Hi, we keep meeting people who film skateparks and car meets from road level, and they all want the same thing: an open 1/10 radio-controlled road car chassis, four wheels driven, that takes the shells, batteries and cameras they already own. I want the first ten in users' hands this spring, then about 60 a year to order. We sell at around €750, so parts and labour have to stay under €450. A small 3D-printing shop will make them. Its beds are 250 × 200 mm, and one person builds each car with hand tools.

Their shells weigh up to 300 g, suit cars up to 200 mm wide, and have wheelbases from 250 to 270 mm; the arches forgive 5 mm. Shells must swap in seconds without tools. The camera weighs 150 g and has the usual action-camera mount (3 mm fingers, 15 mm round ends, M5 screw). Hold it at least 120 mm above the road, ahead of one front corner, so that it sees the nose and one side. The arm has to be adjustable by hand and stay put when the car rolls off a 10 mm paving edge. Some people will run shell and camera together, so reckon with both weights.

Batteries are 7.4 V hard-case packs, 139 × 47 × 25 mm, and one should last 0.4 hours. Wheels go on the standard 12 mm hexagon with an M4 nut. I'd like 30 km/h, a U-turn on a 2 m path, at least 6 mm under the car at rest, and no more than 2 kg without shell or camera. They drive on dry tarmac with plenty of grit, not in rain.

---

## What a paving edge does to 2.1 kg

The car is estimated at 1.69 kg. With shell and camera it is 2.14 kg, or 21 N, about 5.3 N a wheel.

With 8 mm under the floor I can allow 4.9 mm of upward wheel travel and keep 3 mm in hand. A 10 mm drop stopped in that travel averages (10 + 4.9) / 4.9 = 3 times the weight. The four springs take only about half of that energy, so the peak on the bump rubbers will be higher and has to be tested. I size the pieces for one wheel taking the average alone: 3 × 21 = 63 N. Everything that the car carries also sees 3 g.

## A short floor with two matching ends

| Choice | Option | Verdict |
|---|---|---|
| Frame | One full-length floor | About 374 mm long; the bed is 250 mm |
| | **Short floor, axle units screwed to its ends** | 202 × 158 mm; also sets the wheelbase |
| Drive | Toothed belts | Moving an axle 7.5 mm changes its belt by 15 mm, so each setting needs another belt or a long tensioner |
| | Two motors | A second motor and controller add about 250 g and their price |
| | **One motor, sliding shafts** | One set of parts covers every wheelbase |
| Springing | Rigid axles | With 1 mm of give, the drop is 11 g; the camera hinge would need 3.5 N m |
| | **Double wishbones** | 3 g |

Each axle moves one hole in or out, so the wheelbase runs from 245 to 275 mm in 7.5 mm steps. Apart from its unsteered hubs, the rear unit is the front one turned half round. That reverses both the shaft's sense and the axle's, so all wheels roll the same way with the same gears.

Two deck halves tie the tops of the axle units together. They pass side by side on the motor mount, with a row of holes for the settings.

## One motor and a shaft that slides

A 13-tooth steel pinion drives a 36-tooth nylon spur, module 1. At each axle a 12-tooth steel bevel drives a 32-tooth nylon crown. The overall ratio is 7.38.

At 60 A the motor gives 0.19 N m, so the spur tooth carries 0.19 / 0.0065 = 29 N. Over a 6 mm face, with a form factor of 0.33, that is 15 MPa. With the torque split evenly, each crown's tooth carries more: 0.26 / 0.0064 = 41 N. Its stress, and what warm printed nylon bears over the car's life, must still be worked out.

The input shaft's cross pin slides in two keyways of the propeller shaft. Overlap is 23.5 mm at the shortest wheelbase and 8.5 mm at the longest, where the pin's centre is still 5 mm inside.

Each axle has an open differential with bought steel gears. There is no centre differential, so the tyres scrub a little in tight turns.

## Wheels, springs and lock

The spring has 1 mm wire, a 14 mm mean diameter and three coils: 80,000 / (8 × 14³ × 3) = 1.2 N/mm. Fitted 4.5 mm short, it pushes with 5.5 N, which matches the wheel load. A threaded collar adds up to 4 mm of preload to level the car under the camera. Damping is by friction and grease only.

The front wheels turn 31.1° inside and 23.5° outside, to stops on the hub carriers. The outer drive joint lies on the kingpin's axis, so steering does not pull on the half shaft.

| Axis | Needed | Available |
|---|---|---|
| All wheels together | 21 N × 0.033 m = 0.69 N m to reach full grip | 0.13 × 7.38 × 0.85 = 0.82 N m rated, 1.19 at 60 A |
| Steering servo | 2 × 6.1 N (front wheels, with the camera ahead of them) × 18 mm / 1.4 linkage ratio = 0.16 N m | 0.65 N m rated; the saver gives way at 1 N m |
| Camera hinge | 3 × 0.32 N m (1.5 N at 175 mm, plus the arm's weight) = 1.0 N m | 4 faces × 0.25 × 400 N × 5.3 mm = 2.1 N m |

Eighteen sealed ball bearings carry the shafts, differentials and wheels.

## Camera arm and shell

The arm stands on the front deck at 45° to the car's line, for the three-quarter view. A 25 mm link and a 150 mm boom put the camera's hinge 140 mm above the road, 49 mm ahead of the bumper and 175 × sin 45° = 124 mm from the car's middle, which is 24 mm outside a 200 mm shell. At 32° the hinge would be 73 mm ahead of the bumper, but 7 mm inside the shell's edge, where the flank is out of sight. Thumb screws clamp the fingers.

Clip posts would need holes through every painted shell. Instead, eight magnets stand on four posts, with their faces 72 mm above the road. The shell gets matching magnets or steel inside.

## What each piece is made of

At 60 cars a year, a €3,000 injection mould for one piece would add €50 to each car in the first year, and it could miss the spring. So the plastic pieces are printed, except for the turned preload collars. Only the tyre gets a mould, in which rubber is pressed.

| Pieces | Material | Process | What it asks of the shape |
|---|---|---|---|
| Floor, decks, bulkheads, covers, towers, bumpers, body mounts, wishbones, upper arms, cross link, servo mount, tray, rims, shock bodies, sliders, spring seats | PETG | Filament printing | A flat face for the bed; bending along the layers where possible; pivots reamed |
| Hub carriers, knuckles, uprights, bellcranks, spur, crown cases, lids, propeller shafts, motor mount, gear covers, camera arm | PA12 | Nylon powder printing | No supports; seats reamed, journals skimmed |
| Tyres | Natural rubber | Moulding | Parting across the tread grooves |
| Springs | Spring steel | Coiling | Closed ends |
| Stub axles, half shafts, input and spur shafts, motor pinion | C45 steel | Turning; half and input shafts also milled, spur shaft ground, pinion hobbed | Round profiles from bar |
| Outdrives | 16MnCr5 | Turning, milling, case-hardening | Open slots |
| Joint barrels | Brass C360 | Turning | A plain cross-drilled cylinder |
| Preload collars | Acetal | Turning | Tapped through |
| Wheel hexagons; steering posts | Aluminium 6061-T6 | Milling; turning | Stock bar sizes |
| Motor clamp plate | Aluminium 5052-H32 | Laser cutting | Flat |

PETG is the cheaper choice for the frame, whose stresses in the drop have yet to be calculated. Nylon goes where there is heat, tooth load or force across the layers.

Motor, 60 A controller, servo, saver, receiver, battery, bearings, differential gears and fasteners are bought.

## Leads

The battery feeds the controller through a T plug, which is the full isolator. There is no fuse. The controller supplies 6 V to receiver and servo. An eye on the tray keeps the servo's lead off the propeller shaft. The motor leads arch over the deck.

## Building and opening it

The gearbox goes on the floor first, then the propeller shafts. Each finished axle slides onto its shaft and is screwed down at the chosen wheelbase. Servo, steering, tray, decks, battery, wheels and camera arm follow.

The pinion's cover comes off alone, with two screws, to set the mesh. One set screw opens a shock. A differential is the slow job, because the deck, shocks and upper arms above it must be released first.

## Check against the brief

| Target | Verdict |
|---|---|
| 200 mm shell width | Met: 194 mm over the tyres, wheels straight and arm aside |
| Wheelbase 250 to 270, within 5 mm | Met: at most 3.75 mm off |
| 300 g shell, no tools | To be tested; 3 g asks 1.1 N of each magnet |
| Camera mount, height and place | Mount, height and place met: 3.3 mm slots for the 3 mm fingers, 15 mm ends and an M5 screw, 140 mm up, ahead of the left corner and 24 mm outside a 200 mm shell. View of nose and flank to be tested: the hinge is only 49 mm ahead of the bumper, the lens sits off the hinge and a shell's nose reaches past the bumper, so the view must still be checked with both fitted |
| Arm stays put after a 10 mm drop | To be tested; 1.0 N m against 2.1 |
| Car survives that drop | To be tested; the front hub carrier may see about 25 MPa |
| Battery size, wheel hexagon and nut | Met: a bay of 139.6 × 47.6 mm, 12 mm across flats, M4 thread |
| 0.4 hours | To be tested; 5 Ah allows 12.5 A on average |
| 30 km/h | To be tested; 37 km/h with the motor unloaded |
| U-turn on 2 m | Met: at the longest wheelbase, 1.44 m over the tyres and 1.58 m over the camera's hinge |
| 6 mm under the car | Met: 7 mm, at the lower shock eyes, with the collars set for the load |
| 2 kg | Met by estimate: 1.69 kg |
| Dry, gritty roads | To be tested; gears are enclosed, electronics are open |
| Printer bed | Met: the floor is 202 × 158 mm |
| €450 | Not costed; served by axle units that share most parts, PETG frame pieces, bought gears and printing without moulds. Parts and building hours must be priced before release |
| First ten by spring, then 60 a year | Not shown; only the tyre waits for a mould, but printing hours and suppliers' lead times must be added up |
| One builder with hand tools | To be tested on the first car; the nylon journals need a lathe, so they must arrive skimmed |

Shell and camera together need an opening in the shell for the arm. That is unresolved: please tell us whether owners would cut their shells; if not, the arm must be rerouted around them. The power leads rise to about 120 mm and must be tied down under a low shell. The plug and switch hang about as high, and the model has no clips for any of these yet. At the shortest wheelbase the steering's cross link clears the tray by only 1.7 mm.

design.py (build123d, millimetres) builds the pieces and their assembly, and ends with product, the parts list, where each made piece names the folder of its shop programs. Its other words: bodies: what moves as one, the first standing still; joins: how the copies of a body hold; joints: a tree, each at 0 in the pose drawn; stops: copies that meet at the end of a range; loops: pins that close a linkage; couples: gears, screws, belts and cables; rolls: how it runs on the floor; springs: their two ends; cables: drawn only; order: each copy with the way it comes from, and how far; show: about six seconds of the product at work; along: threaded on before the wire is fixed; carries: the load of its use; yearly: how many are made in a year; spec: the ratings, loads, sizes and flows of such a product; drives: what moves each axis; tools: tool points with their payload. Part 1 of 3:

FILE: design.py
"""DKS-Pro 1/10 four-wheel-drive RC car chassis: printed frame, shaft drive, two open differentials, double wishbones, camera boom.

The nose points to -y and the car's left side to +x. Both axles are the same unit, the rear one turned half round.
Pieces of an axle are drawn from the point on the ground under its middle, with the bumper toward -y.
"""
import math

from build123d import *


# Stance
WHEELBASE = 260
WHEELBASE_STEP = 7.5  # each axle moves one hole in or out, for 245 to 275 mm
SETTINGS = (-WHEELBASE_STEP, 0, WHEELBASE_STEP)
TRACK = 166
TYRE_D = 66
TYRE_W = 28
AXLE_Z = TYRE_D / 2
BELLY = 8  # ground clearance
PLAY = 0.3  # between printed faces that move on each other
END_PLAY = 0.2
FIT = 0.05  # between a pin or journal and its reamed hole

# Holes in printed pieces
PILOT = 2.4  # for 3 mm thread-forming screws
PILOT_DEEP = 10
CLEAR = 3.3  # for 3 mm screws
SUNK_HEAD = 5.8
ISO_SUNK_HEAD = 6.9
SMALL_SCREW = (2.2, 1.7, 2.4)  # tapping screw, its pilot and its clearance hole
PIN = 2  # drive pins
PIN_L = 10
PIVOT = 3  # hinge pins, and the plain shanks of hinge screws
PIVOT_BORE = PIVOT + FIT  # reamed
HINGE_THREAD = 6  # at the tip of a hinge screw
SHOULDER = (4, 5, 4)  # kingpins and the cross link's pivots: diameter, length, length of the M3 thread
SHOULDER_HEAD = (7, 3)
INSERT = (4, 4)  # M3 heat-set insert: hole, length
SHIM_T = 0.2  # 0.1 or 0.3 where the print asks for it
LEAD_IN = 0.4
TAP_RUN_OUT = 1.5  # drilled beyond a thread

# Ball bearings: bore, outside, width, inner ring's outside
MR115 = (5, 11, 4, 6.9)
B6700 = (10, 15, 4, 11.5)
MF115_FLANGE = (12.6, 0.8)  # the MR115 with a flange: diameter, width
SHAFT = MR115[0]
SHAFT_COLLAR = 6.5  # touches the inner ring only
GEAR_BORE = SHAFT + 0.05
SEAT_LIP = 9.2  # touches the outer ring only

# Wheel; its z runs outward from the inner face
WHEEL_X = (TRACK - TYRE_W) / 2
RIM_D = 52
RIM_SEAT = 50
RIM_BORE = 45
RIM_LIP = 1.5
TYRE_STRETCH = 0.3  # a side, on the seat
GLUE_LINE = 0.03  # at the lips
DISH = (24, 26)
WEB = (17, 19.6)  # between hexagon and nut
NUT_WELL = 11.5
RIM_HUB = (9, 12.8)  # radius, inner end
RIM_RIBS = 6
RIM_RIB = (1.8, 5)
HEX_AF = 12  # the 12 mm wheel hexagon of 1/10 cars
HEX_T = 5
GROOVES = ((3.5, 6.3), (11, 14.5), (19, 21), (23.3, 25))
GROOVE_DEEP = 1
SHOULDER_R = 2

# Suspension, as x and z on the left of an axle
LOWER_Z = 11.5
LOWER_IN = 18
LOWER_OUT = 54.5
LOWER_HALF = 11.7
UPPER_IN = (28, 53.5)
UPPER_OUT = (57, 53)
UPPER_ARCH = (42, 58)
EYE_R = 3.5
LUG_HALF = 3.5
FORK_HALF = 7.5
TOE_LUG_HALF = 7.5  # the wide lower lug of a hub, which holds its toe
KINGPIN_X = 65
KNUCKLE_HALF = 11.5
HUB_JAW = 4.5
KINGPIN_BOSS = 9
SHIELD = (42, 8.5, 1.6)  # diameter, distance from the kingpin, thickness
HUB_BACK = ((42, 51), (5, 11))  # x and y of the C's back, behind the half shaft
LOCK_STOP = ((10, 16), (150, 174), 5)  # block under the carrier's upper jaw: radii and bearings from the kingpin, height
LOCK_LUG_R = 13.5  # the knuckle's two lugs, which meet that block
LOCK = (31.1, 23.5)  # degrees to the stop, as the inner and as the outer wheel of a turn

# Shock; lengths run down from the upper eye
SHOCK_L = 56
SHOCK_LEAN = 15.5
SHOCK_Y = -15
SHOCK_TOP = (LOWER_OUT - SHOCK_L * math.sin(math.radians(SHOCK_LEAN)), LOWER_Z + SHOCK_L * math.cos(math.radians(SHOCK_LEAN)))
SHOCK_EYE_R = 4.5
SHOCK_EYE_T = 6
SHOCK_D = 16.6
SHOCK_TUBE = 12.5
CAP = (7, 8.3)
COLLAR_D = 17
COLLAR_TOP = 8.9
COLLAR_END = 15.6
COLLAR_THREAD = (14, 1)  # the collar screws down by up to 4 mm, to set the ride height
THREAD_SPAN = (11.3, 17)
SPRING_SEATS = (19, 44.5)
TUBE_END = 33
SLIDER_W = 7.6
SLIDER_TOP = 16
SLOT_END = 39
STROKE_SCREW = (2.5, 10)  # a set screw through the slider's slot
STROKE_PILOT = 2.1  # in which it forms its own thread
STROKE_SCREW_AT = 24
STROKE_SCREW_TIP = 4.2  # from the shock's axis
BUMP_RUBBER = (5, 2)
BUMP = 4.8  # leaves 3 mm under the floor
DROOP = 4
SPRING_OD = 15
SPRING_WIRE = 1
SPRING_COILS = 3
SPRING_FREE = 30

# Half shaft
INNER_JOINT_X = 25.5
HALF_SHAFT_L = KINGPIN_X - INNER_JOINT_X
CUP_D = 12
CUP_BORE = 9.4
CUP_MOUTH = 3  # from the joint's centre
CUP_FLOOR = 4.9
CUP_BACK = 6.5
CUP_FLARE = 0.7
DRIVE_CUP = (7, 4)  # the outdrive's bore, and its mouth from the joint's centre
DRIVE_SLOT = (2.1, 3)  # for the half shaft's pin: width, floor from the joint's centre
BALLS = ((9, 4, 5), (DRIVE_CUP[0] - 0.2, 3, 4.5))  # outer and inner: diameter, flat tip from the centre, neck
BALL_BACK = 40  # degrees of the cone from ball to neck
NECK_END = 8  # from a ball's centre
NECK_FLARE = 30  # degrees
HALF_SHAFT_D = 7
BALL_SLIT = (2.5, 3.3)  # lets the outer joint swing 33 degrees: width, floor from the centre
BARREL_SEAT = 4.5
BARREL_D = BARREL_SEAT - FIT
BARREL_L = 7.6
BARREL_BORE = 2.1

# Stub axle, from the kingpin outward
HUB_BEARINGS = (7, 11.8)
HUB_END = HUB_BEARINGS[1] + MR115[2]
HEX_AT = HUB_END + END_PLAY  # the wheel nut draws the hexagon onto its pin, not onto the bearings
HEX_PIN_AT = HEX_AT + 1.8
HEX_PIN_L = 12  # a plain pin, pushed in by hand and captive in the rim
HEX_BOSS = 0.5
HEX_BORE = 5.1
HEX_SLOT = 2.2
HEX_SLOT_DEEP = HEX_PIN_AT - HEX_AT + PIN / 2
STUB_THREAD = 4
STUB_JOURNAL_END = 20
STUB_RELIEF = (3, 1.5)  # diameter, width
STUB_END = 30
WHEEL_WASHER = (4.3, 9, 0.8)

# Gears
SPUR_MODULE = 1
PINION_TEETH = 13
SPUR_TEETH = 36
PINION_SHIFT = 0.3
PINION_BACKLASH = 0.05
GEAR_CENTRES = SPUR_MODULE * (PINION_TEETH + SPUR_TEETH) / 2
FINAL_MODULE = 1.25
BEVEL_TEETH = 12
CROWN_TEETH = 32
FINAL_FACE = 6.5
DIFF_MODULE = 1
SIDE_TEETH = 14
PLANET_TEETH = 10
DIFF_FACE = 3.2
BEVEL_PRESSURE = 25
PRINTED_BACKLASH = 0.12  # taken off each printed tooth
STEEL_BACKLASH = 0.05

# Differential, from its centre along the axle
CASE_D = 26
LID_T = 9
CASE_SPIGOT = (17.6, 1)  # keeps the two journals in line
CROWN_BACK = 10.6
CASE_SCREWS = [(x, y) for x in (-5.2, 5.2) for y in (-9.1, 9.1)]
DIFF_BEARING_AT = 13
PLANET_BACK = 9.2
CROSS_PIN_L = 24
SIDE_SCREW_SEAT = 3.9
SIDE_BACK = 9.7
SIDE_SHIM = (6, 10)
PLANET_SHIM = (3, 6)
OUTDRIVE_BORE = 6
OUTDRIVE_D = OUTDRIVE_BORE - FIT
OUTDRIVE_END = 5.2
OUTDRIVE_FLATS = 4.8
OUTDRIVE_FLATS_END = SIDE_BACK + 0.1
OUTDRIVE_COLLAR = (9, DIFF_BEARING_AT + B6700[2] + END_PLAY)  # diameter, start
GEAR_SCREW = 2.5  # holds a side gear or a bevel pinion on its flats
GEAR_SCREW_WELL = 5.2
GEAR_SCREW_TAPPED = 6

# Input shaft, from the axle inward
BEVEL_SCREW_SEAT = 15.8
BEVEL_SOCKET = (17, 21.6)  # its floor, and the pinion's back
BEVEL_FLATS = 4.2
BEVEL_SHIM = (5, 7)  # sets the depth of the mesh
INPUT_SHAFT = (BEVEL_SOCKET[0] + END_PLAY, 62)
INPUT_FLATS_END = BEVEL_SOCKET[1] + 0.1
NOSE_END = 38
INPUT_BEARINGS = (BEVEL_SOCKET[1] + SHIM_T, NOSE_END - MR115[2])
INPUT_COLLAR = (INPUT_BEARINGS[0] + MR115[2], INPUT_BEARINGS[1])
END_PIN = 3.5  # drive pin from the end of a shaft
SOCKET = 8.5  # spur shaft within a propeller shaft
SLEEVE = (15, 24)  # a propeller shaft's sliding end: diameter, length
SLEEVE_END_Y = WHEELBASE / 2 - WHEELBASE_STEP - NOSE_END - 0.5
PROPELLER_D = 8
HUB_D = 10

# Bulkhead, cover and tower
FACE_Y = -27.5
BACK_Y = 23.5
HOUSING_HALF = 20
FACE_HALF = 22
COVER_TOP = 65
COVER_SCREW_Y = -23.2
COVER_SCREW_SEAT = 40.5
COVER_NUT_Z = 30.5
NOSE_SCREWS = [(x, 31) for x in (-12, 12)]
NOSE_FLANGE = 4.5
NOSE_HALF = 16
TENON = (6, -19, 37)  # half width, back and top of the key that locates the cover
SILL_END = 21
CHEEK_END = -17
NUT_POCKET = (5.7, 2.8)  # across flats, height
COVER_SLOPE = [(FACE_Y, 39), (-21, 53), (-4, COVER_TOP)]  # y and z
COVER_GROOVE = [(-24, 43), (-17.5, 51.5), (-4, 61.5)]
GROOVE_HALF = 4.5
GEAR_ROOM_X = (-12, 3.4, 11.4)  # the lid's side, where the crown begins, the crown's back
CASE_ROOM_R = 14.5
CROWN_ROOM_R = 21.3
GABLE = (50, 58)  # eaves and ridge of the cover's hollow
TOP_SCREW_X = 15.8
TOWER_SCREW_Y = 2
DECK_SCREW_Y = 15.5
TOWER_BACK = 9
TOWER_LUG = 5.2
DECK_T = 4
DECK_TOP = COVER_TOP + DECK_T
DECK_HALF = 12
DECK_WINDOW = (24, 10)
TOE = (15.5, -40, 3)  # half width, end, thickness
BUMPER_SCREWS = [(x, -34.5) for x in (-10, 10)]
BUMPER_TOP = 20.6
BUMPER_PLANS = ((BELLY, -48, 47, -39), (14.5, -57, 57, -46), (BUMPER_TOP - 1.5, -57, 57, -46), (BUMPER_TOP, -55.5, 55.5, -45.3))  # height, the nose's y, the tip's x and y
BUMPER_BACK = 40
HINGE_PIN_L = 45
HINGE_PIN_MOUTH = 6  # drilled clear, ahead of the reamed length

# Body mount
PLATE_Y = -33.5
PLATE_BAR = (35.3, 44.2)
PLATE_EAR = (34, 52)
PLATE_INSIDE = FACE_HALF + 0.1
PLATE_LEG = 3
PLATE_HOLES = [(x, z) for x in (-26, 26) for z in (37.8, 48.3)]
LEG_SCREW = (-24.9, 29)
POST = (31.5, -28.5)
POST_D = 10
POST_TOP = 56.5
POST_BORE = 2.8
POST_KEY = (2.9, 1.4)  # width, depth
CARRIER_H = 11.6
CARRIER_SEAT = 10  # the long screw's head, above the post
MAGNET_D = 10
MAGNET_T = 4
MAGNET_PITCH = 20.6

# Floor
FLOOR_T = 4
FLOOR_TOP = BELLY + FLOOR_T
FLOOR_HALF = 79
FLOOR_END = [(26, 101), (44, 80), (FLOOR_HALF, 75)]
FLOOR_RIB = (3, 140, 5)
BATTERY_STOP = (28, 3, 8)
BATTERY_GUIDE = (2.4, 6, 3)
BATTERY_GUIDE_Y = 57
STRAP_SLOT = 2
TAIL = (25.5, 61, 6)  # half width, end, thickness
TAIL_TOP = FLOOR_TOP + TAIL[2]
TAIL_SCREWS = [(x, y) for x in (-11, 11) for y in (41, 56)]

# Motor and gear case, along the car
MOTOR_D = 36  # 540/3650 motor face: 13 mm pilot, two M3 on 25 mm, 3.175 mm shaft
MOTOR_L = 50
MOTOR_PILOT = 13
MOTOR_HOLES = 25
MOTOR_SHAFT = 3.175
MOTOR_FLAT = 1.3
MOTOR_Y = 27
MOUNT_FACE = 30.5
MOUNT_PAD = 32
PINION_Y = 31
PINION_HUB = 5.5
PINION_FACE = 7
PINION_BORE = 3.2
GRUB_AT = 3
SPUR_FACE = (37, 43)
SPUR_PIN_Y = 35
SPUR_BEARINGS = (MOUNT_PAD - MR115[2], 44)
SPUR_SHAFT = (17.5, 59)
SPUR_SHAFT_PINS = (SPUR_SHAFT[0] + END_PIN, SPUR_PIN_Y, SPUR_SHAFT[1] - END_PIN)
SPUR_WINDOWS = (10, 6, 3)  # pitch radius, count, radius
MOUNT_X = (-51.5, 24)
MOUNT_FOOT_TOP = 22
MESH_SLOT = 0.8
COVER_WALL = 1.8
CASE_EARS = [(20, 17), (0, 58.5), (-41.5, 17), (-17, 53.5)]  # two for the gear cover, two for the pinion cover
CASE_SPLIT_X = -12.5
MOTOR_CLAMP = (32, 12, 2)  # spreads the motor screws' force over the nylon: diameter, slot, thickness
CASE_EAR_T = 4.5
MOUNT_SCREWS = [(-47.5, 22), (-3, 22), (12, 22)]
DECK_JOINT = 21.75
RISER_SCREWS = [(x * DECK_HALF / 2, DECK_JOINT + y * WHEELBASE_STEP / 2) for x in (-1, 1) for y in (-1, 1)]
TONGUE_END = 1.5 * WHEELBASE_STEP + 4.5  # beyond the middle of the decks' joint

# Steering
STEER_BALL = (62, 23)
STEER_ARM_ROOT = (66.3, 4, 5)  # x, y, radius
STEER_ARM_H = 11
CRANK = (20, 51)
CRANK_ARM = 22
CRANK_TAIL = 18
CRANK_INPUT = 26.5
CRANK_INPUT_H = 11
CRANK_Z = (39, 46, COVER_TOP - END_PLAY)  # underside, top of the arms, top of the hub
STEER_POST_D = 9
CRANK_BORE = 6
STEER_JOURNAL = CRANK_BORE - FIT
STEER_TAPPED = 10
STEER_POST_L = COVER_TOP - TAIL_TOP  # screwed to the bulkhead below and to the deck above
STEER_POST_STEP = CRANK_Z[0] - END_PLAY - TAIL_TOP
LINK_T = SHOULDER[1] - 2 * END_PLAY
BALL_H = 7
LINK_END = 14
LINK_TAPPED = 9
TIE_ROD_L = 32
SERVO_ROD_L = 26
SERVO = (-26.5, -41.5, 39.2)  # output axis, underside of the ears
HORN_R = 20
HORN_Z = (12.4, 16.8)
HORN_TOP = SERVO[2] + HORN_Z[1]
SAVER_HUB = 10
SAVER_DRUM = (17, 6)  # holds the saver's cam and spring: diameter, height
SAVER_GIVE = 20  # degrees each way
SERVO_LOCK = 36  # the inner wheel's knuckle meets its stop here, and the radio's end points are set to it
SERVO_L = 40.4  # standard servo
SERVO_W = 20
SERVO_EARS = 54.5
SERVO_EAR_T = 2.5
SERVO_UP = 10
SERVO_DOWN = 26.7
SERVO_MID = -10.1
SERVO_HOLES = [(SERVO_MID + x, y) for x in (-24.75, 24.75) for y in (-5, 5)]
SERVO_FEET = [(SERVO_MID - 25, 0), (SERVO_MID, -14), (SERVO_MID + 24.3, -8.3)]
LEAD_GAP = (-4, 10)  # under the post at the lead's end: back, height
SPLINE_D = 5.9  # 25-tooth servo spline
SPLINE_TOP = 15.4

# Electrics
BATTERY = (47, 139, 25)  # hard-case two-cell pack
BATTERY_X = 50.5
FLOOR_WINDOWS = [(BATTERY_X, 0, 32, 40), (BATTERY_X, -56, 32, 14), (BATTERY_X, 56, 32, 14), (-25, -4, 24, 32), (-58, -4, 24, 32), (-50, 54, 38, 28)]  # middle and size
STRAP_Y = (-35, 35)
STRAP_W = 16
STRAP_T = 1.25
TRAY_X = (16, 24, 55)  # wall, and the shelf's edge
TRAY_Y = (-47, -3)  # its front end clears the cross link at the shortest wheelbase
LEAD_EYE = (13.7, -32, 36)  # keeps the servo's lead off the propeller shaft
TRAY_TOP = 59
TRAY_SCREWS = [(20, y) for y in (-42.5, -11)]
TAPE_T = 1
ESC = (34, 44, 14)
ESC_AT = (37, -28, TRAY_TOP + TAPE_T)
ESC_POSTS = {"A": (7.5, -18), "B": (14, -18), "C": (14, -11), "plus": (7.5, -11), "minus": (7.5, -4)}
FAN = (20, -7, -12)  # size and middle
ESC_POST_TOP = 18
ESC_LAMP = (5, 3.5)  # x and z on the front face
RECEIVER = (22, 33, 13)
RECEIVER_AT = (0, -28, DECK_TOP + TAPE_T)
PLUG_AT = (58, -46, 104)
PLUG_WAY = (0.8, 0.55, -0.24)
PLUG_L = (9, 14)  # the battery's half and the controller's
POLE = 3.3
SWITCH_AT = (18, -14, 113)
BALANCE_PLUG = ((48, -20, 98), (0.76, 0.3, -0.58), 14)  # start, way, length

# Camera boom: action-camera finger hinges, 3 mm fingers with 15 mm ends on M5
FINGER_T = 3
FINGER_PLAY = 0.2  # taken up by the thumb screw
CAMERA_SLOT = 3.3  # for the standard 3 mm fingers of an action camera
CAMERA_LEAD_IN = 0.5
FINGER_R = 7.5
FINGER_HOLE = 5.3
HINGE_HALF = 2.5 * FINGER_T
NUT_HELD = 3  # depth of a nut's pocket
FOOT_NUT_SEAT = HINGE_HALF - 1.5
CAP_NUT_SEAT = HINGE_HALF + 1
FOOT_Y = 18
FOOT_T = 4
FOOT_HINGE_Z = 83
BOOM_YAW = 45  # puts the camera's hinge outside a 200 mm shell
LINK_REACH = (25, 5)  # out and up
BOOM_BOW = (52, 32)
BOOM_REACH = (150, 52)
BOOM_T = 13
THUMB_SHANKS = (21, 18.5)  # at the boom, at the foot
THUMB_KNOBS = (  # stem and knob as (radius, z), and the knob's lobes
    ([(5.8, 0), (5.5, 27)], [(9.2, 32), (9.4, 38.5), (8, 40)], 4),
    ([(5.2, 0), (4.6, 14), (5, 23)], [(6.8, 29), (9.6, 35), (9.8, 42), (8, 44.5), (5, 45)], 3),
)
CAP_NUT = (8, 4, 3.5)  # across flats, hexagon, dome

X, Y, Z = Vector(1, 0, 0), Vector(0, 1, 0), Vector(0, 0, 1)
SIDES = (1, -1)
UP = (Align.CENTER, Align.CENTER, Align.MIN)
CUT = Mode.SUBTRACT


# Features that many pieces use

def block(xs, ys, zs, mode=Mode.ADD):
    """A box between two values on each axis."""
    with Locations((sum(xs) / 2, sum(ys) / 2, sum(zs) / 2)):
        Box(abs(xs[1] - xs[0]), abs(ys[1] - ys[0]), abs(zs[1] - zs[0]), mode=mode)


def boss(start, way, d, length, mode=Mode.ADD):
    """A cylinder from a point along a direction."""
    with Locations(Plane(start, z_dir=way)):
        Cylinder(d / 2, length, align=UP, mode=mode)


def hole(start, way, d, depth, mouth=0):
    """A hole, with a 90 degree countersink or lead-in that is `mouth` across."""
    boss(start, way, d, depth, CUT)
    if mouth:
        with Locations(Plane(start, z_dir=way)):
            Cone(mouth / 2, d / 2, (mouth - d) / 2, align=UP, mode=CUT)


def outline(plane, points, radius=0):
    """A polygon on a plane, its corners rounded."""
    with BuildSketch(plane) as sketch:
        with BuildLine():
            Polyline(*points, close=True)
        make_face()
        if radius:
            fillet(sketch.vertices(), radius)
    return sketch.sketch


def lever(plane, *eyes):
    """Eyes (x, y, radius) joined one to the next by their tangents."""
    with BuildSketch(plane) as sketch:
        for (x0, y0, r0), (x1, y1, r1) in zip(eyes, eyes[1:]):
            along, open_by = math.atan2(y1 - y0, x1 - x0), math.acos((r0 - r1) / math.hypot(x1 - x0, y1 - y0))
            rim = lambda x, y, r, a: (x + r * math.cos(along + a), y + r * math.sin(along + a))
            with BuildLine():
                ThreePointArc(rim(x0, y0, r0, open_by), rim(x0, y0, r0, math.pi), rim(x0, y0, r0, -open_by))
                Line(rim(x0, y0, r0, -open_by), rim(x1, y1, r1, -open_by))
                ThreePointArc(rim(x1, y1, r1, -open_by), rim(x1, y1, r1, 0), rim(x1, y1, r1, open_by))
                Line(rim(x1, y1, r1, open_by), rim(x0, y0, r0, open_by))
            make_face()
    return sketch.sketch


def across(y):
    """The x-z plane at y; it extrudes toward -y."""
    return Plane.XZ.offset(-y)


def turned(points, mode=Mode.ADD):
    """Revolves (radius, z) points about z."""
    revolve(outline(Plane.XZ, points), Axis.Z, mode=mode)


def stepped(start, way, steps):
    """Cuts a stepped bore: (diameter, from, to) along a direction."""
    for d, a, b in steps:
        boss(Vector(start) + way * a, way, d, b - a, CUT)


def hexagon(plane, flats, turn=0):
    with BuildSketch(plane) as sketch:
        RegularPolygon(flats / 2, 6, major_radius=False, rotation=turn)
    return sketch.sketch


def polar(radius, degrees, x=0):
    return (x + radius * math.cos(math.radians(degrees)), radius * math.sin(math.radians(degrees)))


def flatted(z, d, flats):
    """A round hole's outline with two flats, at height z."""
    with BuildSketch(Plane.XY.offset(z)) as sketch:
        Circle(d / 2)
        Rectangle(2 * d, flats, mode=Mode.INTERSECT)
    return sketch.sketch


def mirrored(points):
    """A whole outline from its half on +x."""
    return [*points, *[(-x, y) for x, y in reversed(points) if x]]


# Gear teeth

def spur_outline(z, teeth, shift, backlash, first=0):
    """Involute teeth of 20 degrees at height z; `first` is where tooth one stands, in pitches from +x."""
    pitch_r, pressure = SPUR_MODULE * teeth / 2, math.radians(20)
    base, tip, root = pitch_r * math.cos(pressure), pitch_r + SPUR_MODULE * (1 + shift), pitch_r - SPUR_MODULE * (1.25 - shift)
    involute = lambda r: math.tan(a := math.acos(min(base / r, 1))) - a
    thick = SPUR_MODULE * (math.pi / 2 + 2 * shift * math.tan(pressure)) - backlash
    half = lambda r: thick / (2 * pitch_r) + involute(pitch_r) - involute(r)
    radii = [max(base, root) + (tip - max(base, root)) * (k / 5) ** 1.5 for k in range(6)]
    spot = lambda r, a: polar(r, math.degrees(a))
    with BuildSketch(Plane.XY.offset(z)) as sketch:
        with BuildLine():
            for k in range(teeth):
                mid, step = (k + first) * 2 * math.pi / teeth, 2 * math.pi / teeth
                for side in SIDES:
                    Spline(*[spot(r, mid + side * half(r)) for r in radii])
                    if root < base:
                        Line(spot(root, mid + side * half(base)), spot(base, mid + side * half(base)))
                ThreePointArc(spot(tip, mid - half(tip)), spot(tip, mid), spot(tip, mid + half(tip)))
                ThreePointArc(spot(root, mid + half(root)), spot(root, mid + step / 2), spot(root, mid + step - half(root)))
        make_face()
    return sketch.sketch


def bevel_gear(module, teeth, mate, face, back, first=0, backlash=STEEL_BACKLASH):
    """A straight bevel gear about z with its cone's apex at the origin; `back` is the rest of the blank as (radius, z)."""
    cone, reach = math.atan2(teeth, mate), module * math.hypot(teeth, mate) / 2
    base = math.asin(math.sin(cone) * math.cos(math.radians(BEVEL_PRESSURE)))
    tip, root, toe = cone + math.atan(module / reach), cone - math.atan(1.2 * module / reach), 1 - face / reach
    involute = lambda g: 0 if g <= base else math.acos(math.cos(g) / math.cos(base)) / math.sin(base) - math.acos(math.tan(base) / math.tan(g))
    half_gap = lambda g: math.pi / (2 * teeth) + backlash / (module * teeth) - involute(cone) + involute(g)
    heel = lambda g, k=1: (k * reach / math.cos(g - cone) * math.sin(g), k * reach / math.cos(g - cone) * math.cos(g))
    low = max(base, root)
    angles = [low + (tip + 0.1 * module / reach - low) * (k / 5) ** 1.5 for k in range(6)]
    under = root - 0.2 * module / reach
    with BuildPart() as gap:
        for k in (0.9 * toe, 1.05):
            plane = Plane((k * reach * math.sin(cone), 0, k * reach * math.cos(cone)), x_dir=Y, z_dir=(math.sin(cone), 0, math.cos(cone)))

            def spot(g, side):
                ray = Vector(math.sin(g) * math.cos(side * half_gap(g)), math.sin(g) * math.sin(side * half_gap(g)), math.cos(g))
                return plane.to_local_coords(ray * (k * reach / ray.dot(plane.z_dir)))

            with BuildSketch(plane):
                with BuildLine():
                    for side in SIDES:
                        Spline(*[spot(g, side) for g in angles])
                        if root < base:
                            Line(spot(root, side), spot(base, side))
                    Line(spot(root, 1), spot(root, -1))
                    Polyline(spot(angles[-1], 1), spot(tip + 0.5 * module / reach, 0), spot(angles[-1], -1))
                make_face()
        loft(ruled=True)
    with BuildPart() as gear:
        turned([(0, heel(under, toe)[1]), heel(under, toe), heel(tip, toe), heel(tip), heel(under), *back, (0, back[-1][1])])
        with PolarLocations(0, teeth, start_angle=(first + 0.5) * 360 / teeth):
            add(gap.part, mode=CUT)
    return gear.part


# Frame

def make_floor():
    with BuildPart() as floor:
        extrude(outline(Plane.XY.offset(BELLY), mirrored([*[(x, -y) for x, y in FLOOR_END], *reversed(FLOOR_END)]), 4), FLOOR_T)
        with Locations((BATTERY_X, 0, FLOOR_TOP)):
            with GridLocations(0, BATTERY[1] + 2 * PLAY + BATTERY_STOP[1], 1, 2):
                Box(*BATTERY_STOP, align=UP)
            with GridLocations(BATTERY[0] + 2 * PLAY + BATTERY_GUIDE[0], 2 * BATTERY_GUIDE_Y, 2, 2):
                Box(*BATTERY_GUIDE, align=UP)
        with Locations((FLOOR_RIB[0] / 2 - FLOOR_HALF, 0, FLOOR_TOP)):
            Box(*FLOOR_RIB, align=UP)
        with BuildSketch(Plane.XY.offset(BELLY)):
            with Locations(*[(BATTERY_X, y) for y in STRAP_Y]), GridLocations(BATTERY[0] + STRAP_SLOT, 0, 2, 1):
                Rectangle(STRAP_SLOT, STRAP_W + 1)
            with Locations(*[(s * CRANK[0], CRANK[1] - WHEELBASE / 2) for s in SIDES]):  # the way to the steering posts' screws
                SlotCenterToCenter(2 * WHEELBASE_STEP, ISO_SUNK_HEAD + PLAY, rotation=90)
            for x, y, *size in FLOOR_WINDOWS:
                with Locations((x, y)):
                    RectangleRounded(*size, 5)
        extrude(amount=FLOOR_T, mode=CUT)
        for y in STRAP_Y:  # the straps lie flush with the underside
            with Locations((BATTERY_X, y, BELLY)):
                Box(BATTERY[0] + 2 * STRAP_SLOT, STRAP_W + 1, STRAP_T, align=UP, mode=CUT)
        axle_rows = sorted({(x, s * (WHEELBASE / 2 - y + step)) for x, y in TAIL_SCREWS for s in SIDES for step in SETTINGS})
        servo_rows = [(SERVO[0] + x, SERVO[1] + y + step) for x, y in SERVO_FEET for step in SETTINGS]  # the servo moves with the front axle
        with Locations(*axle_rows, *servo_rows, *MOUNT_SCREWS, *TRAY_SCREWS):
            hole((0, 0, BELLY), Z, CLEAR, FLOOR_T, SUNK_HEAD)
    return floor.part


def gear_room():
    """The room for crown, differential, bevel pinion and their four bearings, split between bulkhead and cover."""
    centre, seat_end, (lid, teeth, back) = (0, 0, AXLE_Z), DIFF_BEARING_AT + B6700[2] + END_PLAY / 2, GEAR_ROOM_X
    with BuildPart() as room:
        with BuildSketch(Plane.XY.offset(AXLE_Z)):
            with BuildLine():
                Polyline((lid, 0), (lid, CASE_ROOM_R), (teeth, CASE_ROOM_R), (teeth, 17), (teeth + 2, CROWN_ROOM_R), (back, CROWN_ROOM_R), (back, 0), close=True)
            make_face()
        revolve(axis=Axis(centre, X))
        for s in SIDES:
            for d, a, b in ((B6700[1] + 1.5, 11, DIFF_BEARING_AT - 0.3), (B6700[1], 11, seat_end), (13, seat_end, FACE_HALF + 1)):
                boss((s * a, 0, AXLE_Z), X * s, d, b - a)
        boss((0, 8, AXLE_Z), Y, 19, 13.5)
        boss(centre, Y, MR115[1], NOSE_END + 1)  # reamed through with the cover screwed on
        flange, wide = MF115_FLANGE
        for y, behind in ((INPUT_COLLAR[0] - wide, 0), (INPUT_COLLAR[1], END_PLAY)):  # grooves for the bearings' flanges; the first takes the pinion's thrust
            boss((0, y - END_PLAY, AXLE_Z), Y, flange + END_PLAY, END_PLAY + wide + behind)
    return room.part


def make_bulkhead():
    notch, pocket = LOWER_HALF + PLAY, COVER_NUT_Z - PLAY
    room = gear_room()
    with BuildPart() as bulkhead:
        block((-HOUSING_HALF, HOUSING_HALF), (FACE_Y, BACK_Y), (FLOOR_TOP, AXLE_Z))
        block((-FACE_HALF, FACE_HALF), (FACE_Y, SILL_END), (BELLY, TAIL_TOP))
        block((-FACE_HALF, FACE_HALF), (FACE_Y, CHEEK_END), (BELLY, AXLE_Z))
        block((-TENON[0], TENON[0]), (FACE_Y, TENON[1]), (AXLE_Z, TENON[2]))
        block((-TOE[0], TOE[0]), (TOE[1], FACE_Y), (BELLY, BELLY + TOE[2]))
        block((-NOSE_HALF, NOSE_HALF), (BACK_Y, NOSE_END), (FLOOR_TOP, AXLE_Z))
        extrude(outline(Plane.XY.offset(FLOOR_TOP), mirrored([(HOUSING_HALF, 17), (HOUSING_HALF, 38), (TAIL[0], 46), (TAIL[0], 56), (15, TAIL[1])])), TAIL[2])
        add(room, mode=CUT)
        for s in SIDES:
            inner = LOWER_IN - EYE_R - 0.5
            extrude(outline(across(notch), [(s * inner, BELLY), (s * inner, 15.6), (s * 23, 24.6), (s * 23, BELLY)]), 2 * notch, dir=-Y, mode=CUT)  # room for the wishbone
            stepped((s * LOWER_IN, FACE_Y, LOWER_Z), Y, [(CLEAR, 0, HINGE_PIN_MOUTH), (PIVOT_BORE, 0, HINGE_PIN_L + 2 * END_PLAY)])
            hole((s * FACE_HALF, *LEG_SCREW), X * -s, SMALL_SCREW[1], 11)
            hole((s * CRANK[0], CRANK[1], FLOOR_TOP), Z, CLEAR, TAIL[2], ISO_SUNK_HEAD)
        with Locations(*TAIL_SCREWS):
            hole((0, 0, FLOOR_TOP), Z, PILOT, TAIL[2])
        with Locations(*NOSE_SCREWS):
            hole((0, 0, AXLE_Z), -Z, PILOT, 9)
        with Locations(*BUMPER_SCREWS):
            hole((0, 0, BELLY), Z, CLEAR, TOE[2], SUNK_HEAD)
        hole((0, COVER_SCREW_Y, TENON[2]), -Z, CLEAR, 10)
        extrude(hexagon(Plane((0, COVER_SCREW_Y, pocket)), NUT_POCKET[0], 90), NUT_POCKET[1], mode=CUT)  # the nut slides in through the window
        block((-NUT_POCKET[0] / 2, NUT_POCKET[0] / 2), (FACE_Y, COVER_SCREW_Y), (pocket, pocket + NUT_POCKET[1]), CUT)
    return bulkhead.part


def make_cover():
    (lid, teeth, back), (eaves, ridge) = GEAR_ROOM_X, GABLE
    room = gear_room()
    with BuildPart() as cover:
        extrude(outline(Plane.YZ, [(FACE_Y, AXLE_Z), *COVER_SLOPE, (20, COVER_TOP), (BACK_Y, 44), (BACK_Y, AXLE_Z)]), HOUSING_HALF, both=True)
        chamfer([e for e in cover.edges() if abs(e.center().X) > HOUSING_HALF - 0.1 and e.center().Y < -5 and e.center().Z > 40], 1.5)
        block((-NOSE_HALF, NOSE_HALF), (BACK_Y, NOSE_END), (AXLE_Z, AXLE_Z + NOSE_FLANGE))
        boss((0, BACK_Y, AXLE_Z), Y, 16, NOSE_END - BACK_Y)
        split(bisect_by=Plane.XY.offset(AXLE_Z))
        extrude(outline(Plane.YZ, [(FACE_Y - 1, COVER_SLOPE[0][1]), *COVER_GROOVE, (COVER_GROOVE[-1][0], COVER_TOP + 1), (FACE_Y - 1, COVER_TOP + 1)]), GROOVE_HALF, both=True, mode=CUT)
        add(room, mode=CUT)
        extrude(outline(across(16), [(lid, AXLE_Z), (lid, eaves), (lid + ridge - eaves, ridge), (teeth, ridge), (back, eaves), (back, AXLE_Z)]), 20, dir=-Y, mode=CUT)
        block((-TENON[0] - END_PLAY, TENON[0] + END_PLAY), (FACE_Y, TENON[1] + END_PLAY), (AXLE_Z, TENON[2] + END_PLAY), CUT)
        hole((0, COVER_SCREW_Y, COVER_SCREW_SEAT), Z, 6, 12)
        hole((0, COVER_SCREW_Y, AXLE_Z), Z, CLEAR, 12)
        for x, y in NOSE_SCREWS:
            hole((x, y, AXLE_Z + NOSE_FLANGE), -Z, CLEAR, NOSE_FLANGE, SUNK_HEAD)
        for s in SIDES:
            for y in (TOWER_SCREW_Y, DECK_SCREW_Y):
                hole((s * TOP_SCREW_X, y, COVER_TOP), -Z, PILOT, PILOT_DEEP)
    return cover.part


def make_tower():
    front, inside, ear = -LOWER_HALF, HOUSING_HALF + END_PLAY, UPPER_IN[0] + 4
    with BuildPart() as tower:
        block((-ear, ear), (front, TOWER_BACK), (COVER_TOP, DECK_TOP))
        for s in SIDES:
            block((s * inside, s * ear), (front, TOWER_BACK), (UPPER_IN[1], COVER_TOP))
            block((s * inside, s * UPPER_IN[0]), (front, TOWER_BACK), (UPPER_IN[1] - 4, UPPER_IN[1]))
            boss((s * UPPER_IN[0], front, UPPER_IN[1]), Y, 8, TOWER_BACK - front)
            lug_r = DECK_TOP - SHOCK_TOP[1]
            extrude(lever(across(front + TOWER_LUG), (s * UPPER_IN[0], SHOCK_TOP[1], lug_r), (s * SHOCK_TOP[0], SHOCK_TOP[1], lug_r)), TOWER_LUG, dir=-Y)
            block((s * (UPPER_IN[0] - EYE_R - 0.6), s * (ear + 1)), (-LUG_HALF - PLAY, LUG_HALF + PLAY), (UPPER_IN[1] - 5, COVER_TOP - 1), CUT)
            hole((s * UPPER_IN[0], front, UPPER_IN[1]), Y, PIVOT_BORE, TOWER_BACK - front)
            hole((s * SHOCK_TOP[0], front, SHOCK_TOP[1]), Y, PIVOT_BORE, TOWER_LUG)
            hole((s * TOP_SCREW_X, TOWER_SCREW_Y, DECK_TOP), -Z, CLEAR, DECK_T, SUNK_HEAD)
    return tower.part


def make_bumper():
    with BuildPart() as bumper:
        for z, nose, tip_x, tip_y in BUMPER_PLANS:
            corner = (tip_x - 9, nose + 0.38 * (tip_y - nose))
            with BuildSketch(Plane.XY.offset(z)):
                with BuildLine():
                    ThreePointArc((-corner[0], corner[1]), (0, nose), corner)
                    Polyline(corner, (tip_x, tip_y), (tip_x - 2, tip_y + 4), (BUMPER_BACK, FACE_Y), (-BUMPER_BACK, FACE_Y), (2 - tip_x, tip_y + 4), (-tip_x, tip_y), (-corner[0], corner[1]))
                make_face()
        loft(ruled=True)
        block((-TOE[0] - PLAY, TOE[0] + PLAY), (TOE[1] - PLAY, FACE_Y), (BELLY, BELLY + TOE[2]), CUT)
        for s in SIDES:  # hollowed from below
            extrude(outline(Plane.XY.offset(BELLY), [(s * 20, -44), (s * 41, -39.5), (s * 37.5, -31), (s * 20, -31)], 1.5), 9, dir=Z, mode=CUT)
        for x, y in BUMPER_SCREWS:
            hole((x, y, BELLY + TOE[2]), Z, PILOT, 8)
    return bumper.part


def make_body_plate():
    inside, outside, keyway = PLATE_INSIDE, POST[0] + 1, (POST_KEY[0] + PLAY) / 2
    with BuildPart() as plate:
        with BuildSketch(across(FACE_Y)) as face:
            with BuildLine():
                Polyline(*mirrored([(inside, PLATE_BAR[1]), (inside, PLATE_EAR[1]), (outside, PLATE_EAR[1]), (outside, PLATE_EAR[0]),
                                    (inside + PLATE_LEG, PLATE_EAR[0]), (inside + PLATE_LEG, BUMPER_TOP), (inside, BUMPER_TOP), (inside, PLATE_BAR[0])]), close=True)
            make_face()
            fillet([v for v in face.vertices() if abs(abs(v.X) - inside) < 0.01 and v.Y > PLATE_EAR[0]], 2.5)
            fillet([v for v in face.vertices() if abs(abs(v.X) - inside - PLATE_LEG) < 0.01 and abs(v.Y - PLATE_EAR[0]) < 0.01], 1)
        extrude(amount=FACE_Y - PLATE_Y, dir=-Y)
        chamfer(plate.faces().sort_by(Axis.Y)[0].edges(), LEAD_IN)
        for s in SIDES:
            block((s * inside, s * (inside + PLATE_LEG)), (FACE_Y, -19), (BUMPER_TOP, PLATE_EAR[0] + 4))
            block((s * inside, s * POST[0]), (FACE_Y, POST[1] + POST_D / 2), (PLATE_EAR[0], PLATE_EAR[1] - 3))
            with BuildSketch(Plane.XY.offset(PLATE_EAR[0])):
                with Locations((s * POST[0], POST[1])):
                    Circle(POST_D / 2)
                    with Locations((0, -POST_D / 2)):
                        Trapezoid(POST_D * 0.707, POST_D * 0.147, 45, rotation=180, align=(Align.CENTER, Align.MAX))  # flat enough to print on
            extrude(amount=POST_TOP - PLATE_EAR[0])
            hole((s * POST[0], POST[1], PLATE_EAR[0]), Z, POST_BORE, POST_TOP)
            extrude(hexagon(Plane((s * POST[0], POST[1], PLATE_EAR[0])), 5.2, 90), 2.2, mode=CUT)
            block((s * POST[0] - keyway, s * POST[0] + keyway), (POST[1], POST[1] + POST_D), (POST_TOP - POST_KEY[1] - PLAY, POST_TOP), CUT)  # keyway for the carrier
            hole((s * inside, *LEG_SCREW), X * s, SMALL_SCREW[2], PLATE_LEG)
        for x, z in PLATE_HOLES:
            hole((x, PLATE_Y, z), Y, PILOT, 8)
    return plate.part


def make_carrier():
    wide = MAGNET_D + 0.6
    with BuildPart() as carrier:
        for z, span, width in ((0.5, MAGNET_PITCH + 5, wide - 2.4), (5.5, MAGNET_PITCH + wide, wide), (CARRIER_H, MAGNET_PITCH + wide, wide)):
            with BuildSketch(Plane.XY.offset(z)):
                RectangleRounded(span, width, 3.5)
        loft(ruled=True)
        boss((0, 0, 0), Z, POST_D, 6)
        block((-POST_KEY[0] / 2, POST_KEY[0] / 2), (2, 4.6), (-POST_KEY[1], 0))
        hole((0, 0, 0), Z, POST_BORE, CARRIER_H)
        hole((0, 0, CARRIER_SEAT), Z, 4.9, CARRIER_H)
        for s in SIDES:
            hole((s * MAGNET_PITCH / 2, 0, CARRIER_H), -Z, PILOT, 7.5)
    return carrier.part


def deck(joint, window, posts=False):
    """Half of the top deck. The two halves pass each other on the motor mount, side by side, with a row of holes for each wheelbase."""
    shoulder = joint - TONGUE_END - 2 * WHEELBASE_STEP - PLAY
    side = [(HOUSING_HALF, TOWER_BACK + END_PLAY), (HOUSING_HALF, 28), (DECK_HALF, 46)]
    tongue = [(DECK_HALF, joint + TONGUE_END), (END_PLAY, joint + TONGUE_END), (END_PLAY, shoulder), (-DECK_HALF, shoulder)]
    with BuildPart() as half:
        extrude(outline(Plane.XY.offset(COVER_TOP), [*side, *tongue, *[(-x, y) for x, y in reversed(side)]], 1.5), DECK_T)
        with BuildSketch(Plane.XY.offset(COVER_TOP)):
            with Locations((0, window)):
                SlotOverall(*DECK_WINDOW, rotation=90)
        extrude(amount=DECK_T, mode=CUT)
        if posts:
            extrude(lever(Plane.XY.offset(COVER_TOP), *[(s * CRANK[0], CRANK[1], 5.5) for s in SIDES]), DECK_T)
            for s in SIDES:
                hole((s * CRANK[0], CRANK[1], DECK_TOP), -Z, CLEAR, DECK_T, ISO_SUNK_HEAD)
        with Locations((DECK_HALF / 2, joint)), GridLocations(0, WHEELBASE_STEP, 1, len(SETTINGS) + 1):
            hole((0, 0, DECK_TOP), -Z, CLEAR, DECK_T, SUNK_HEAD)
        for s in SIDES:
            hole((s * TOP_SCREW_X, DECK_SCREW_Y, DECK_TOP), -Z, CLEAR, DECK_T, SUNK_HEAD)
    return half.part


def make_front_deck():
    return deck(WHEELBASE / 2 + DECK_JOINT, 72, posts=True)


def make_rear_deck():
    return deck(WHEELBASE / 2 - DECK_JOINT, 58)


def make_tray():
    wall, wall_face, edge = TRAY_X
    with BuildPart() as tray:
        extrude(outline(across(TRAY_Y[1]), [(wall, FLOOR_TOP), (wall_face, FLOOR_TOP), (wall_face, 22), (wall + 3.5, 26), (wall + 3.5, 46), (wall + 14, TRAY_TOP - 3),
                                           (edge, TRAY_TOP - 3), (edge, TRAY_TOP), (wall, TRAY_TOP)]), TRAY_Y[1] - TRAY_Y[0], dir=-Y)
        eye = Plane.XY.offset(LEAD_EYE[2])
        for reach, half, mode in ((6.4, 5.5, Mode.ADD), (4.4, 4.5, CUT)):
            extrude(outline(eye, [(wall - x, LEAD_EYE[1] + y) for y, x in mirrored([(half + reach, 0), (half, reach)])]), 2, both=True, mode=mode)
        for x, y in TRAY_SCREWS:
            hole((x, y, FLOOR_TOP), Z, PILOT, 9.5)
    return tray.part


# Suspension

def make_lower_arm():
    reach = LOWER_OUT - LOWER_IN
    with BuildPart() as arm:
        extrude(lever(across(LOWER_HALF), (0, 0, EYE_R), (reach, 0, EYE_R)), 2 * LOWER_HALF, dir=-Y)
        extrude(outline(Plane.XY, [(6, -7), (reach - 11, -7), (reach - 11, 7), (6, 7)], 2), EYE_R, both=True, mode=CUT)
        block((reach - EYE_R - 1, reach + 5), (-TOE_LUG_HALF - END_PLAY, TOE_LUG_HALF + END_PLAY), (-EYE_R, EYE_R), CUT)
        for x in (0, reach):
            hole((x, -LOWER_HALF, 0), Y, PIVOT_BORE, 2 * LOWER_HALF, PIVOT_BORE + 2 * LEAD_IN)
    return arm.part


def make_upper_arm():
    (ax, az), (ox, oz) = [(x - UPPER_IN[0], z - UPPER_IN[1]) for x, z in (UPPER_ARCH, UPPER_OUT)]
    with BuildPart() as arm:
        with BuildSketch(across(LUG_HALF)):
            with BuildLine(mode=Mode.PRIVATE) as spine:
                ThreePointArc((0, 0), (ax, az), (ox, oz))
            SlotArc(spine.edge(), 2 * EYE_R)
        extrude(amount=2 * LUG_HALF, dir=-Y)
        for x, z in ((0, 0), (ox, oz)):
            hole((x, -LUG_HALF, z), Y, PIVOT_BORE, 2 * LUG_HALF)
    return arm.part


def arm_lugs(low, high):
    """The lug for the lower wishbone below height `low`, and the fork for the upper one above `high`."""
    extrude(lever(across(LUG_HALF), (LOWER_OUT, LOWER_Z, EYE_R), (LOWER_OUT + 2, low - 0.4, 4.4)), 2 * LUG_HALF, dir=-Y)
    boss((LOWER_OUT, -TOE_LUG_HALF, LOWER_Z), Y, 2 * EYE_R, 2 * TOE_LUG_HALF)
    gusset = mirrored([(TOE_LUG_HALF, LOWER_Z), (TOE_LUG_HALF, LOWER_Z + EYE_R), (LUG_HALF, low + 2)])
    extrude(outline(Plane.YZ.offset(LOWER_OUT), gusset), EYE_R - 0.5, both=True)
    for y in (FORK_HALF, -LUG_HALF - PLAY):
        extrude(lever(across(y), (*UPPER_OUT, EYE_R + 0.2), (UPPER_OUT[0], high + 0.2, 4.2)), FORK_HALF - LUG_HALF - PLAY, dir=-Y)
    block((UPPER_OUT[0] - 4.2, UPPER_OUT[0] + 4.2), (-FORK_HALF, FORK_HALF), (high - 4, high))
    for (x, z), half in (((LOWER_OUT, LOWER_Z), TOE_LUG_HALF), (UPPER_OUT, FORK_HALF)):
        hole((x, -half, z), Y, PIVOT_BORE, 2 * half, PIVOT_BORE + 2 * LEAD_IN)


def hub_bore():
    """The room for the stub axle's cup, and the seats of its two bearings."""
    first, second = HUB_BEARINGS
    stepped((KINGPIN_X, 0, AXLE_Z), X, [(CUP_D + 1.2, -12, first - 0.2), (SEAT_LIP, 0, HUB_END), (MR115[1], 0, first + MR115[2])])
    hole((KINGPIN_X + HUB_END, 0, AXLE_Z), -X, MR115[1], MR115[2], MR115[1] + 2 * LEAD_IN)


def hub_barrel():
    boss((KINGPIN_X - 4, 0, AXLE_Z), X, 17.5, SHIELD[1] + 4)
    boss((KINGPIN_X, 0, AXLE_Z), X, 15.5, HUB_END)
    boss((KINGPIN_X + SHIELD[1], 0, AXLE_Z), X, SHIELD[0], SHIELD[2])  # keeps grit out of the rim


def make_left_hub():
    low, high = AXLE_Z - KNUCKLE_HALF - PLAY, AXLE_Z + KNUCKLE_HALF + PLAY
    ((inner, outer), (_, rear)), r = HUB_BACK, KINGPIN_BOSS / 2
    with BuildPart() as hub:
        for z in (low - HUB_JAW, high):
            extrude(outline(Plane.XY.offset(z), [(inner, -1), (outer, -r), (KINGPIN_X, -r), (KINGPIN_X, r), (outer, rear), (inner, rear)]), HUB_JAW, dir=Z)
            boss((KINGPIN_X, 0, z), Z, KINGPIN_BOSS, HUB_JAW)
        block(*HUB_BACK, (low, high))
        (near, far), (first, last), drop = LOCK_STOP
        extrude(outline(Plane.XY.offset(high - drop), [polar(*at, KINGPIN_X) for at in ((near, first), (far, first), (far, last), (near, last))]), drop + 1, dir=Z)
        arm_lugs(low - HUB_JAW, high + HUB_JAW)
        for z, way in ((low - HUB_JAW, Z), (high + HUB_JAW, -Z)):
            hole((KINGPIN_X, 0, z), way, SHOULDER[0] + FIT, HUB_JAW, SHOULDER[0] + 2 * LEAD_IN)
    return hub.part

def make_left_knuckle():
    low, high = AXLE_Z - KNUCKLE_HALF, AXLE_Z + KNUCKLE_HALF
    with BuildPart() as knuckle:
        hub_barrel()
        boss((KINGPIN_X, 0, low), Z, KINGPIN_BOSS, high - low)
        extrude(lever(Plane.XY.offset(high - STEER_ARM_H), STEER_ARM_ROOT, (*STEER_BALL, 3.2)), STEER_ARM_H)
        boss((*STEER_BALL, high - STEER_ARM_H), Z, 7.6, CRANK_Z[1] - high + STEER_ARM_H)
        (near, _), bearings, drop = LOCK_STOP
        root = KINGPIN_BOSS / 2 - 0.1
        for bearing, lock, way in zip(bearings, LOCK, (-1, 1)):  # lock stops
            corners = ((root, -55), (near - 0.7, 0), (LOCK_LUG_R, 0), (LOCK_LUG_R, 18), (root, 95))
            extrude(outline(Plane.XY.offset(high), [polar(r, bearing + way * (lock + a), KINGPIN_X) for r, a in corners]), drop - 2 * PLAY, dir=-Z)
        hub_bore()
        for z, way in ((low, Z), (high, -Z)):
            hole((KINGPIN_X, 0, z), way, INSERT[0], KNUCKLE_HALF)
        hole((*STEER_BALL, CRANK_Z[1]), -Z, PILOT, PILOT_DEEP)
    return knuckle.part


def other_hand(part):
    with BuildPart() as other:
        add(part)
        mirror(about=Plane.YZ, mode=Mode.REPLACE)
    return other.part


def make_right_hub():
    return other_hand(make_left_hub())


def make_right_knuckle():
    return other_hand(make_left_knuckle())


def make_upright():
    low, high = AXLE_Z - KNUCKLE_HALF - PLAY - HUB_JAW, AXLE_Z + KNUCKLE_HALF + PLAY + HUB_JAW
    with BuildPart() as upright:
        hub_barrel()
        extrude(outline(across(LUG_HALF), [(LOWER_OUT, low), (LOWER_OUT + 6, low - 1), (KINGPIN_X + 8, AXLE_Z - 7), (KINGPIN_X + 8, AXLE_Z + 7), (KINGPIN_X, high),
                                          (LOWER_OUT, high), (KINGPIN_X - 4, AXLE_Z + 8), (KINGPIN_X - 4, AXLE_Z - 8)]), 2 * LUG_HALF, dir=-Y)
        arm_lugs(low, high)
        hub_bore()
    return upright.part


def make_shock_body():
    tube, cap, crest, (top, end) = SHOCK_TUBE / 2, SHOCK_D / 2, COLLAR_THREAD[0] / 2, THREAD_SPAN
    with BuildPart() as body:
        turned([(0, -CAP[0]), (cap - 0.5, -CAP[0]), (cap, -CAP[0] - 0.5), (cap, -CAP[1]), (tube, -CAP[1] - cap + tube), (tube, -top), (crest, -top), (crest, -end), (tube, tube - crest - end),
                (tube, LEAD_IN - TUBE_END), (tube - LEAD_IN, -TUBE_END), (0, -TUBE_END)])
        extrude(outline(Plane.XZ, mirrored([(SHOCK_EYE_R, 0), (SHOCK_EYE_R + 0.3, -4.5), (cap - 1.8, -CAP[0])])), SHOCK_EYE_T / 2, both=True)
        boss((0, -SHOCK_EYE_T / 2, 0), Y, 2 * SHOCK_EYE_R, SHOCK_EYE_T)
        hole((0, -SHOCK_EYE_T / 2, 0), Y, PIVOT_BORE, SHOCK_EYE_T)
        with BuildSketch(Plane.XY.offset(-TUBE_END)):
            RectangleRounded(SLIDER_W + 0.5, SHOCK_EYE_T + 0.5, 1.5)
        extrude(amount=TUBE_END - SLIDER_TOP + BUMP + BUMP_RUBBER[1], mode=CUT)
        hole((0, 0, -STROKE_SCREW_AT), Y, STROKE_PILOT, tube)
        hole((0, 0, -STROKE_SCREW_AT), -Y, STROKE_SCREW[0] + END_PLAY, STROKE_SCREW_TIP)  # the screw is tightened against this pocket's floor
    return body.part


def make_shock_collar():
    bore, cap = COLLAR_THREAD[0] / 2, SHOCK_D / 2
    with BuildPart() as collar:
        turned([(bore, -COLLAR_END), (COLLAR_D / 2, -COLLAR_END), (COLLAR_D / 2, -COLLAR_TOP), (cap + CAP[1] - COLLAR_TOP, -COLLAR_TOP), (bore, -CAP[1] - cap + bore)])
    return collar.part


def make_spring_seat():
    tube, crest = (SHOCK_TUBE + PLAY) / 2, (COLLAR_THREAD[0] + PLAY) / 2
    with BuildPart() as seat:
        with Locations((0, 0, -SPRING_SEATS[0])):
            Cylinder(SHOCK_D / 2, SPRING_SEATS[0] - COLLAR_END, align=UP)
        chamfer(seat.edges().filter_by(GeomType.CIRCLE), LEAD_IN / 2)
        turned([(0, 0), (crest, 0), (crest, -THREAD_SPAN[1] - PLAY), (tube, tube - crest - THREAD_SPAN[1] - PLAY), (tube, -TUBE_END), (0, -TUBE_END)], CUT)  # clears the body's thread
    return seat.part


def make_shock_slider():
    seat, spigot = SHOCK_L - SPRING_SEATS[1], SPRING_OD / 2 - SPRING_WIRE - 0.3
    with BuildPart() as slider:
        with Locations((0, 0, seat - 3)):
            Cylinder(SHOCK_D / 2, 3, align=UP)
        chamfer(slider.edges().filter_by(GeomType.CIRCLE), 0.6)
        turned([(0, seat), (spigot, seat), (spigot, seat + 1), (spigot - 1, seat + 2), (0, seat + 2)])
        extrude(lever(Plane.XZ, (0, 0, SHOCK_EYE_R), (0, seat - 4.2, 4.2)), SHOCK_EYE_T / 2, both=True)
        with BuildSketch(Plane.XY.offset(seat - 4.2)):
            RectangleRounded(SLIDER_W, SHOCK_EYE_T, 1.3)
        extrude(amount=SHOCK_L - SLIDER_TOP - seat + 4.2)
        chamfer(slider.faces().sort_by(Axis.Z)[-1].edges(), LEAD_IN)
        screw = STROKE_SCREW[0] / 2
        block((-screw - PLAY, screw + PLAY), (-SHOCK_EYE_T, SHOCK_EYE_T), (SHOCK_L - SLOT_END, SHOCK_L - STROKE_SCREW_AT + screw + DROOP), CUT)
        hole((0, -SHOCK_EYE_T / 2, 0), Y, PIVOT_BORE, SHOCK_EYE_T)
    return slider.part


def make_spring():
    with BuildPart() as spring:
        Cylinder(SPRING_OD / 2, SPRING_SEATS[1] - SPRING_SEATS[0], align=UP)
        Hole(SPRING_OD / 2 - SPRING_WIRE)
    return spring.part


# Wheels

def rim_seat(gap=0, stretch=0):
    """The tyre's seat between the rim's two lips, from the inner face outward."""
    lip, seat = RIM_D / 2 + gap, RIM_SEAT / 2 - stretch
    return [(lip, 0), (lip, RIM_LIP), (seat, RIM_LIP + lip - seat), (seat, TYRE_W - RIM_LIP - lip + seat), (lip, TYRE_W - RIM_LIP), (lip, TYRE_W)]


def make_rim():
    bore, (back, face), (hub, hub_end) = RIM_BORE / 2, DISH, RIM_HUB
    with BuildPart() as rim:
        turned([*rim_seat(), (bore + 0.8, TYRE_W), (bore - 0.4, face), (NUT_WELL / 2 + 1, face), (NUT_WELL / 2, face - 1), (NUT_WELL / 2, WEB[1]), (0, WEB[1]),
                (0, hub_end), (hub, hub_end), (hub, back), (bore, back), (bore, 0)])
        with BuildSketch(Plane.XY.offset(back)):
            with PolarLocations((hub + bore) / 2, RIM_RIBS):
                Rectangle(bore - hub + 1, RIM_RIB[0])
        extrude(amount=-RIM_RIB[1])
        extrude(hexagon(Plane.XY.offset(WEB[0]), HEX_AF + 0.2), -HEX_T, mode=CUT)  # for the standard 12 mm wheel hexagon
        Hole(STUB_THREAD / 2 + 0.15)
    return rim.part


def make_tyre():
    tread = TYRE_D / 2
    with BuildPart() as tyre:
        turned([*rim_seat(GLUE_LINE, TYRE_STRETCH), (tread, TYRE_W), (tread, 0)])
        fillet([e for e in tyre.edges().filter_by(GeomType.CIRCLE) if e.radius > tread - 0.1], SHOULDER_R)
        for a, b in GROOVES:
            turned([(tread + 1, a - 0.2), (tread - GROOVE_DEEP, a + 0.2), (tread - GROOVE_DEEP, b - 0.2), (tread + 1, b + 0.2)], CUT)
    return tyre.part


def make_wheel_hex():
    with BuildPart() as adapter:
        extrude(hexagon(Plane.XY.offset(HEX_BOSS), HEX_AF), HEX_T - HEX_BOSS)
        Cylinder(SHAFT_COLLAR / 2, HEX_BOSS, align=UP)
        Hole(HEX_BORE / 2)
        block((-HEX_AF, HEX_AF), (-HEX_SLOT / 2, HEX_SLOT / 2), (0, HEX_SLOT_DEEP), CUT)
    return adapter.part


# Half shafts: steel, with a pin-and-barrel joint at the wheel, and a pin that plunges in the outdrive's slots

def cup(centre, way, bore, mouth):
    """The outline of a joint's cup from its back round to the axis; it opens along `way`."""
    at = lambda t: centre + way * t
    return [(CUP_D / 2 - LEAD_IN, at(-CUP_BACK)), (CUP_D / 2, at(LEAD_IN - CUP_BACK)), (CUP_D / 2, at(mouth)), (bore / 2 + CUP_FLARE, at(mouth)),
            (bore / 2, at(mouth - CUP_FLARE)), (bore / 2, at(-CUP_FLOOR)), (0, at(-CUP_FLOOR))]


def gear_seat(start, end, flats):
    """Two drive flats on a shaft's end, and the tapped hole for the screw that holds the gear."""
    for s in SIDES:
        block((-SHAFT, SHAFT), (s * (flats - FIT) / 2, s * SHAFT), (start, end), CUT)
    hole((0, 0, start), Z, GEAR_SCREW, GEAR_SCREW_TAPPED)
    hole((0, 0, start), Z, GEAR_SCREW - 0.45, GEAR_SCREW_TAPPED + TAP_RUN_OUT)


def cross_hole(z, d=PIN):
    hole((-20, 0, z), X, d, 40)


def make_stub_axle():
    thread, relief = STUB_THREAD / 2, STUB_RELIEF[0] / 2
    with BuildPart() as axle:
        turned([(0, STUB_END), (thread - 0.5, STUB_END), (thread, STUB_END - 0.5), (thread, STUB_JOURNAL_END + STUB_RELIEF[1]), (relief, STUB_JOURNAL_END + STUB_RELIEF[1]),
                (relief, STUB_JOURNAL_END), (SHAFT / 2 - LEAD_IN, STUB_JOURNAL_END), (SHAFT / 2, STUB_JOURNAL_END - LEAD_IN), (SHAFT / 2, HUB_BEARINGS[0]),
                (SHAFT_COLLAR / 2, HUB_BEARINGS[0]), (SHAFT_COLLAR / 2, CUP_BACK), *cup(0, -1, CUP_BORE, CUP_MOUTH)])
        cross_hole(0)
        cross_hole(HEX_PIN_AT)
    return axle.part
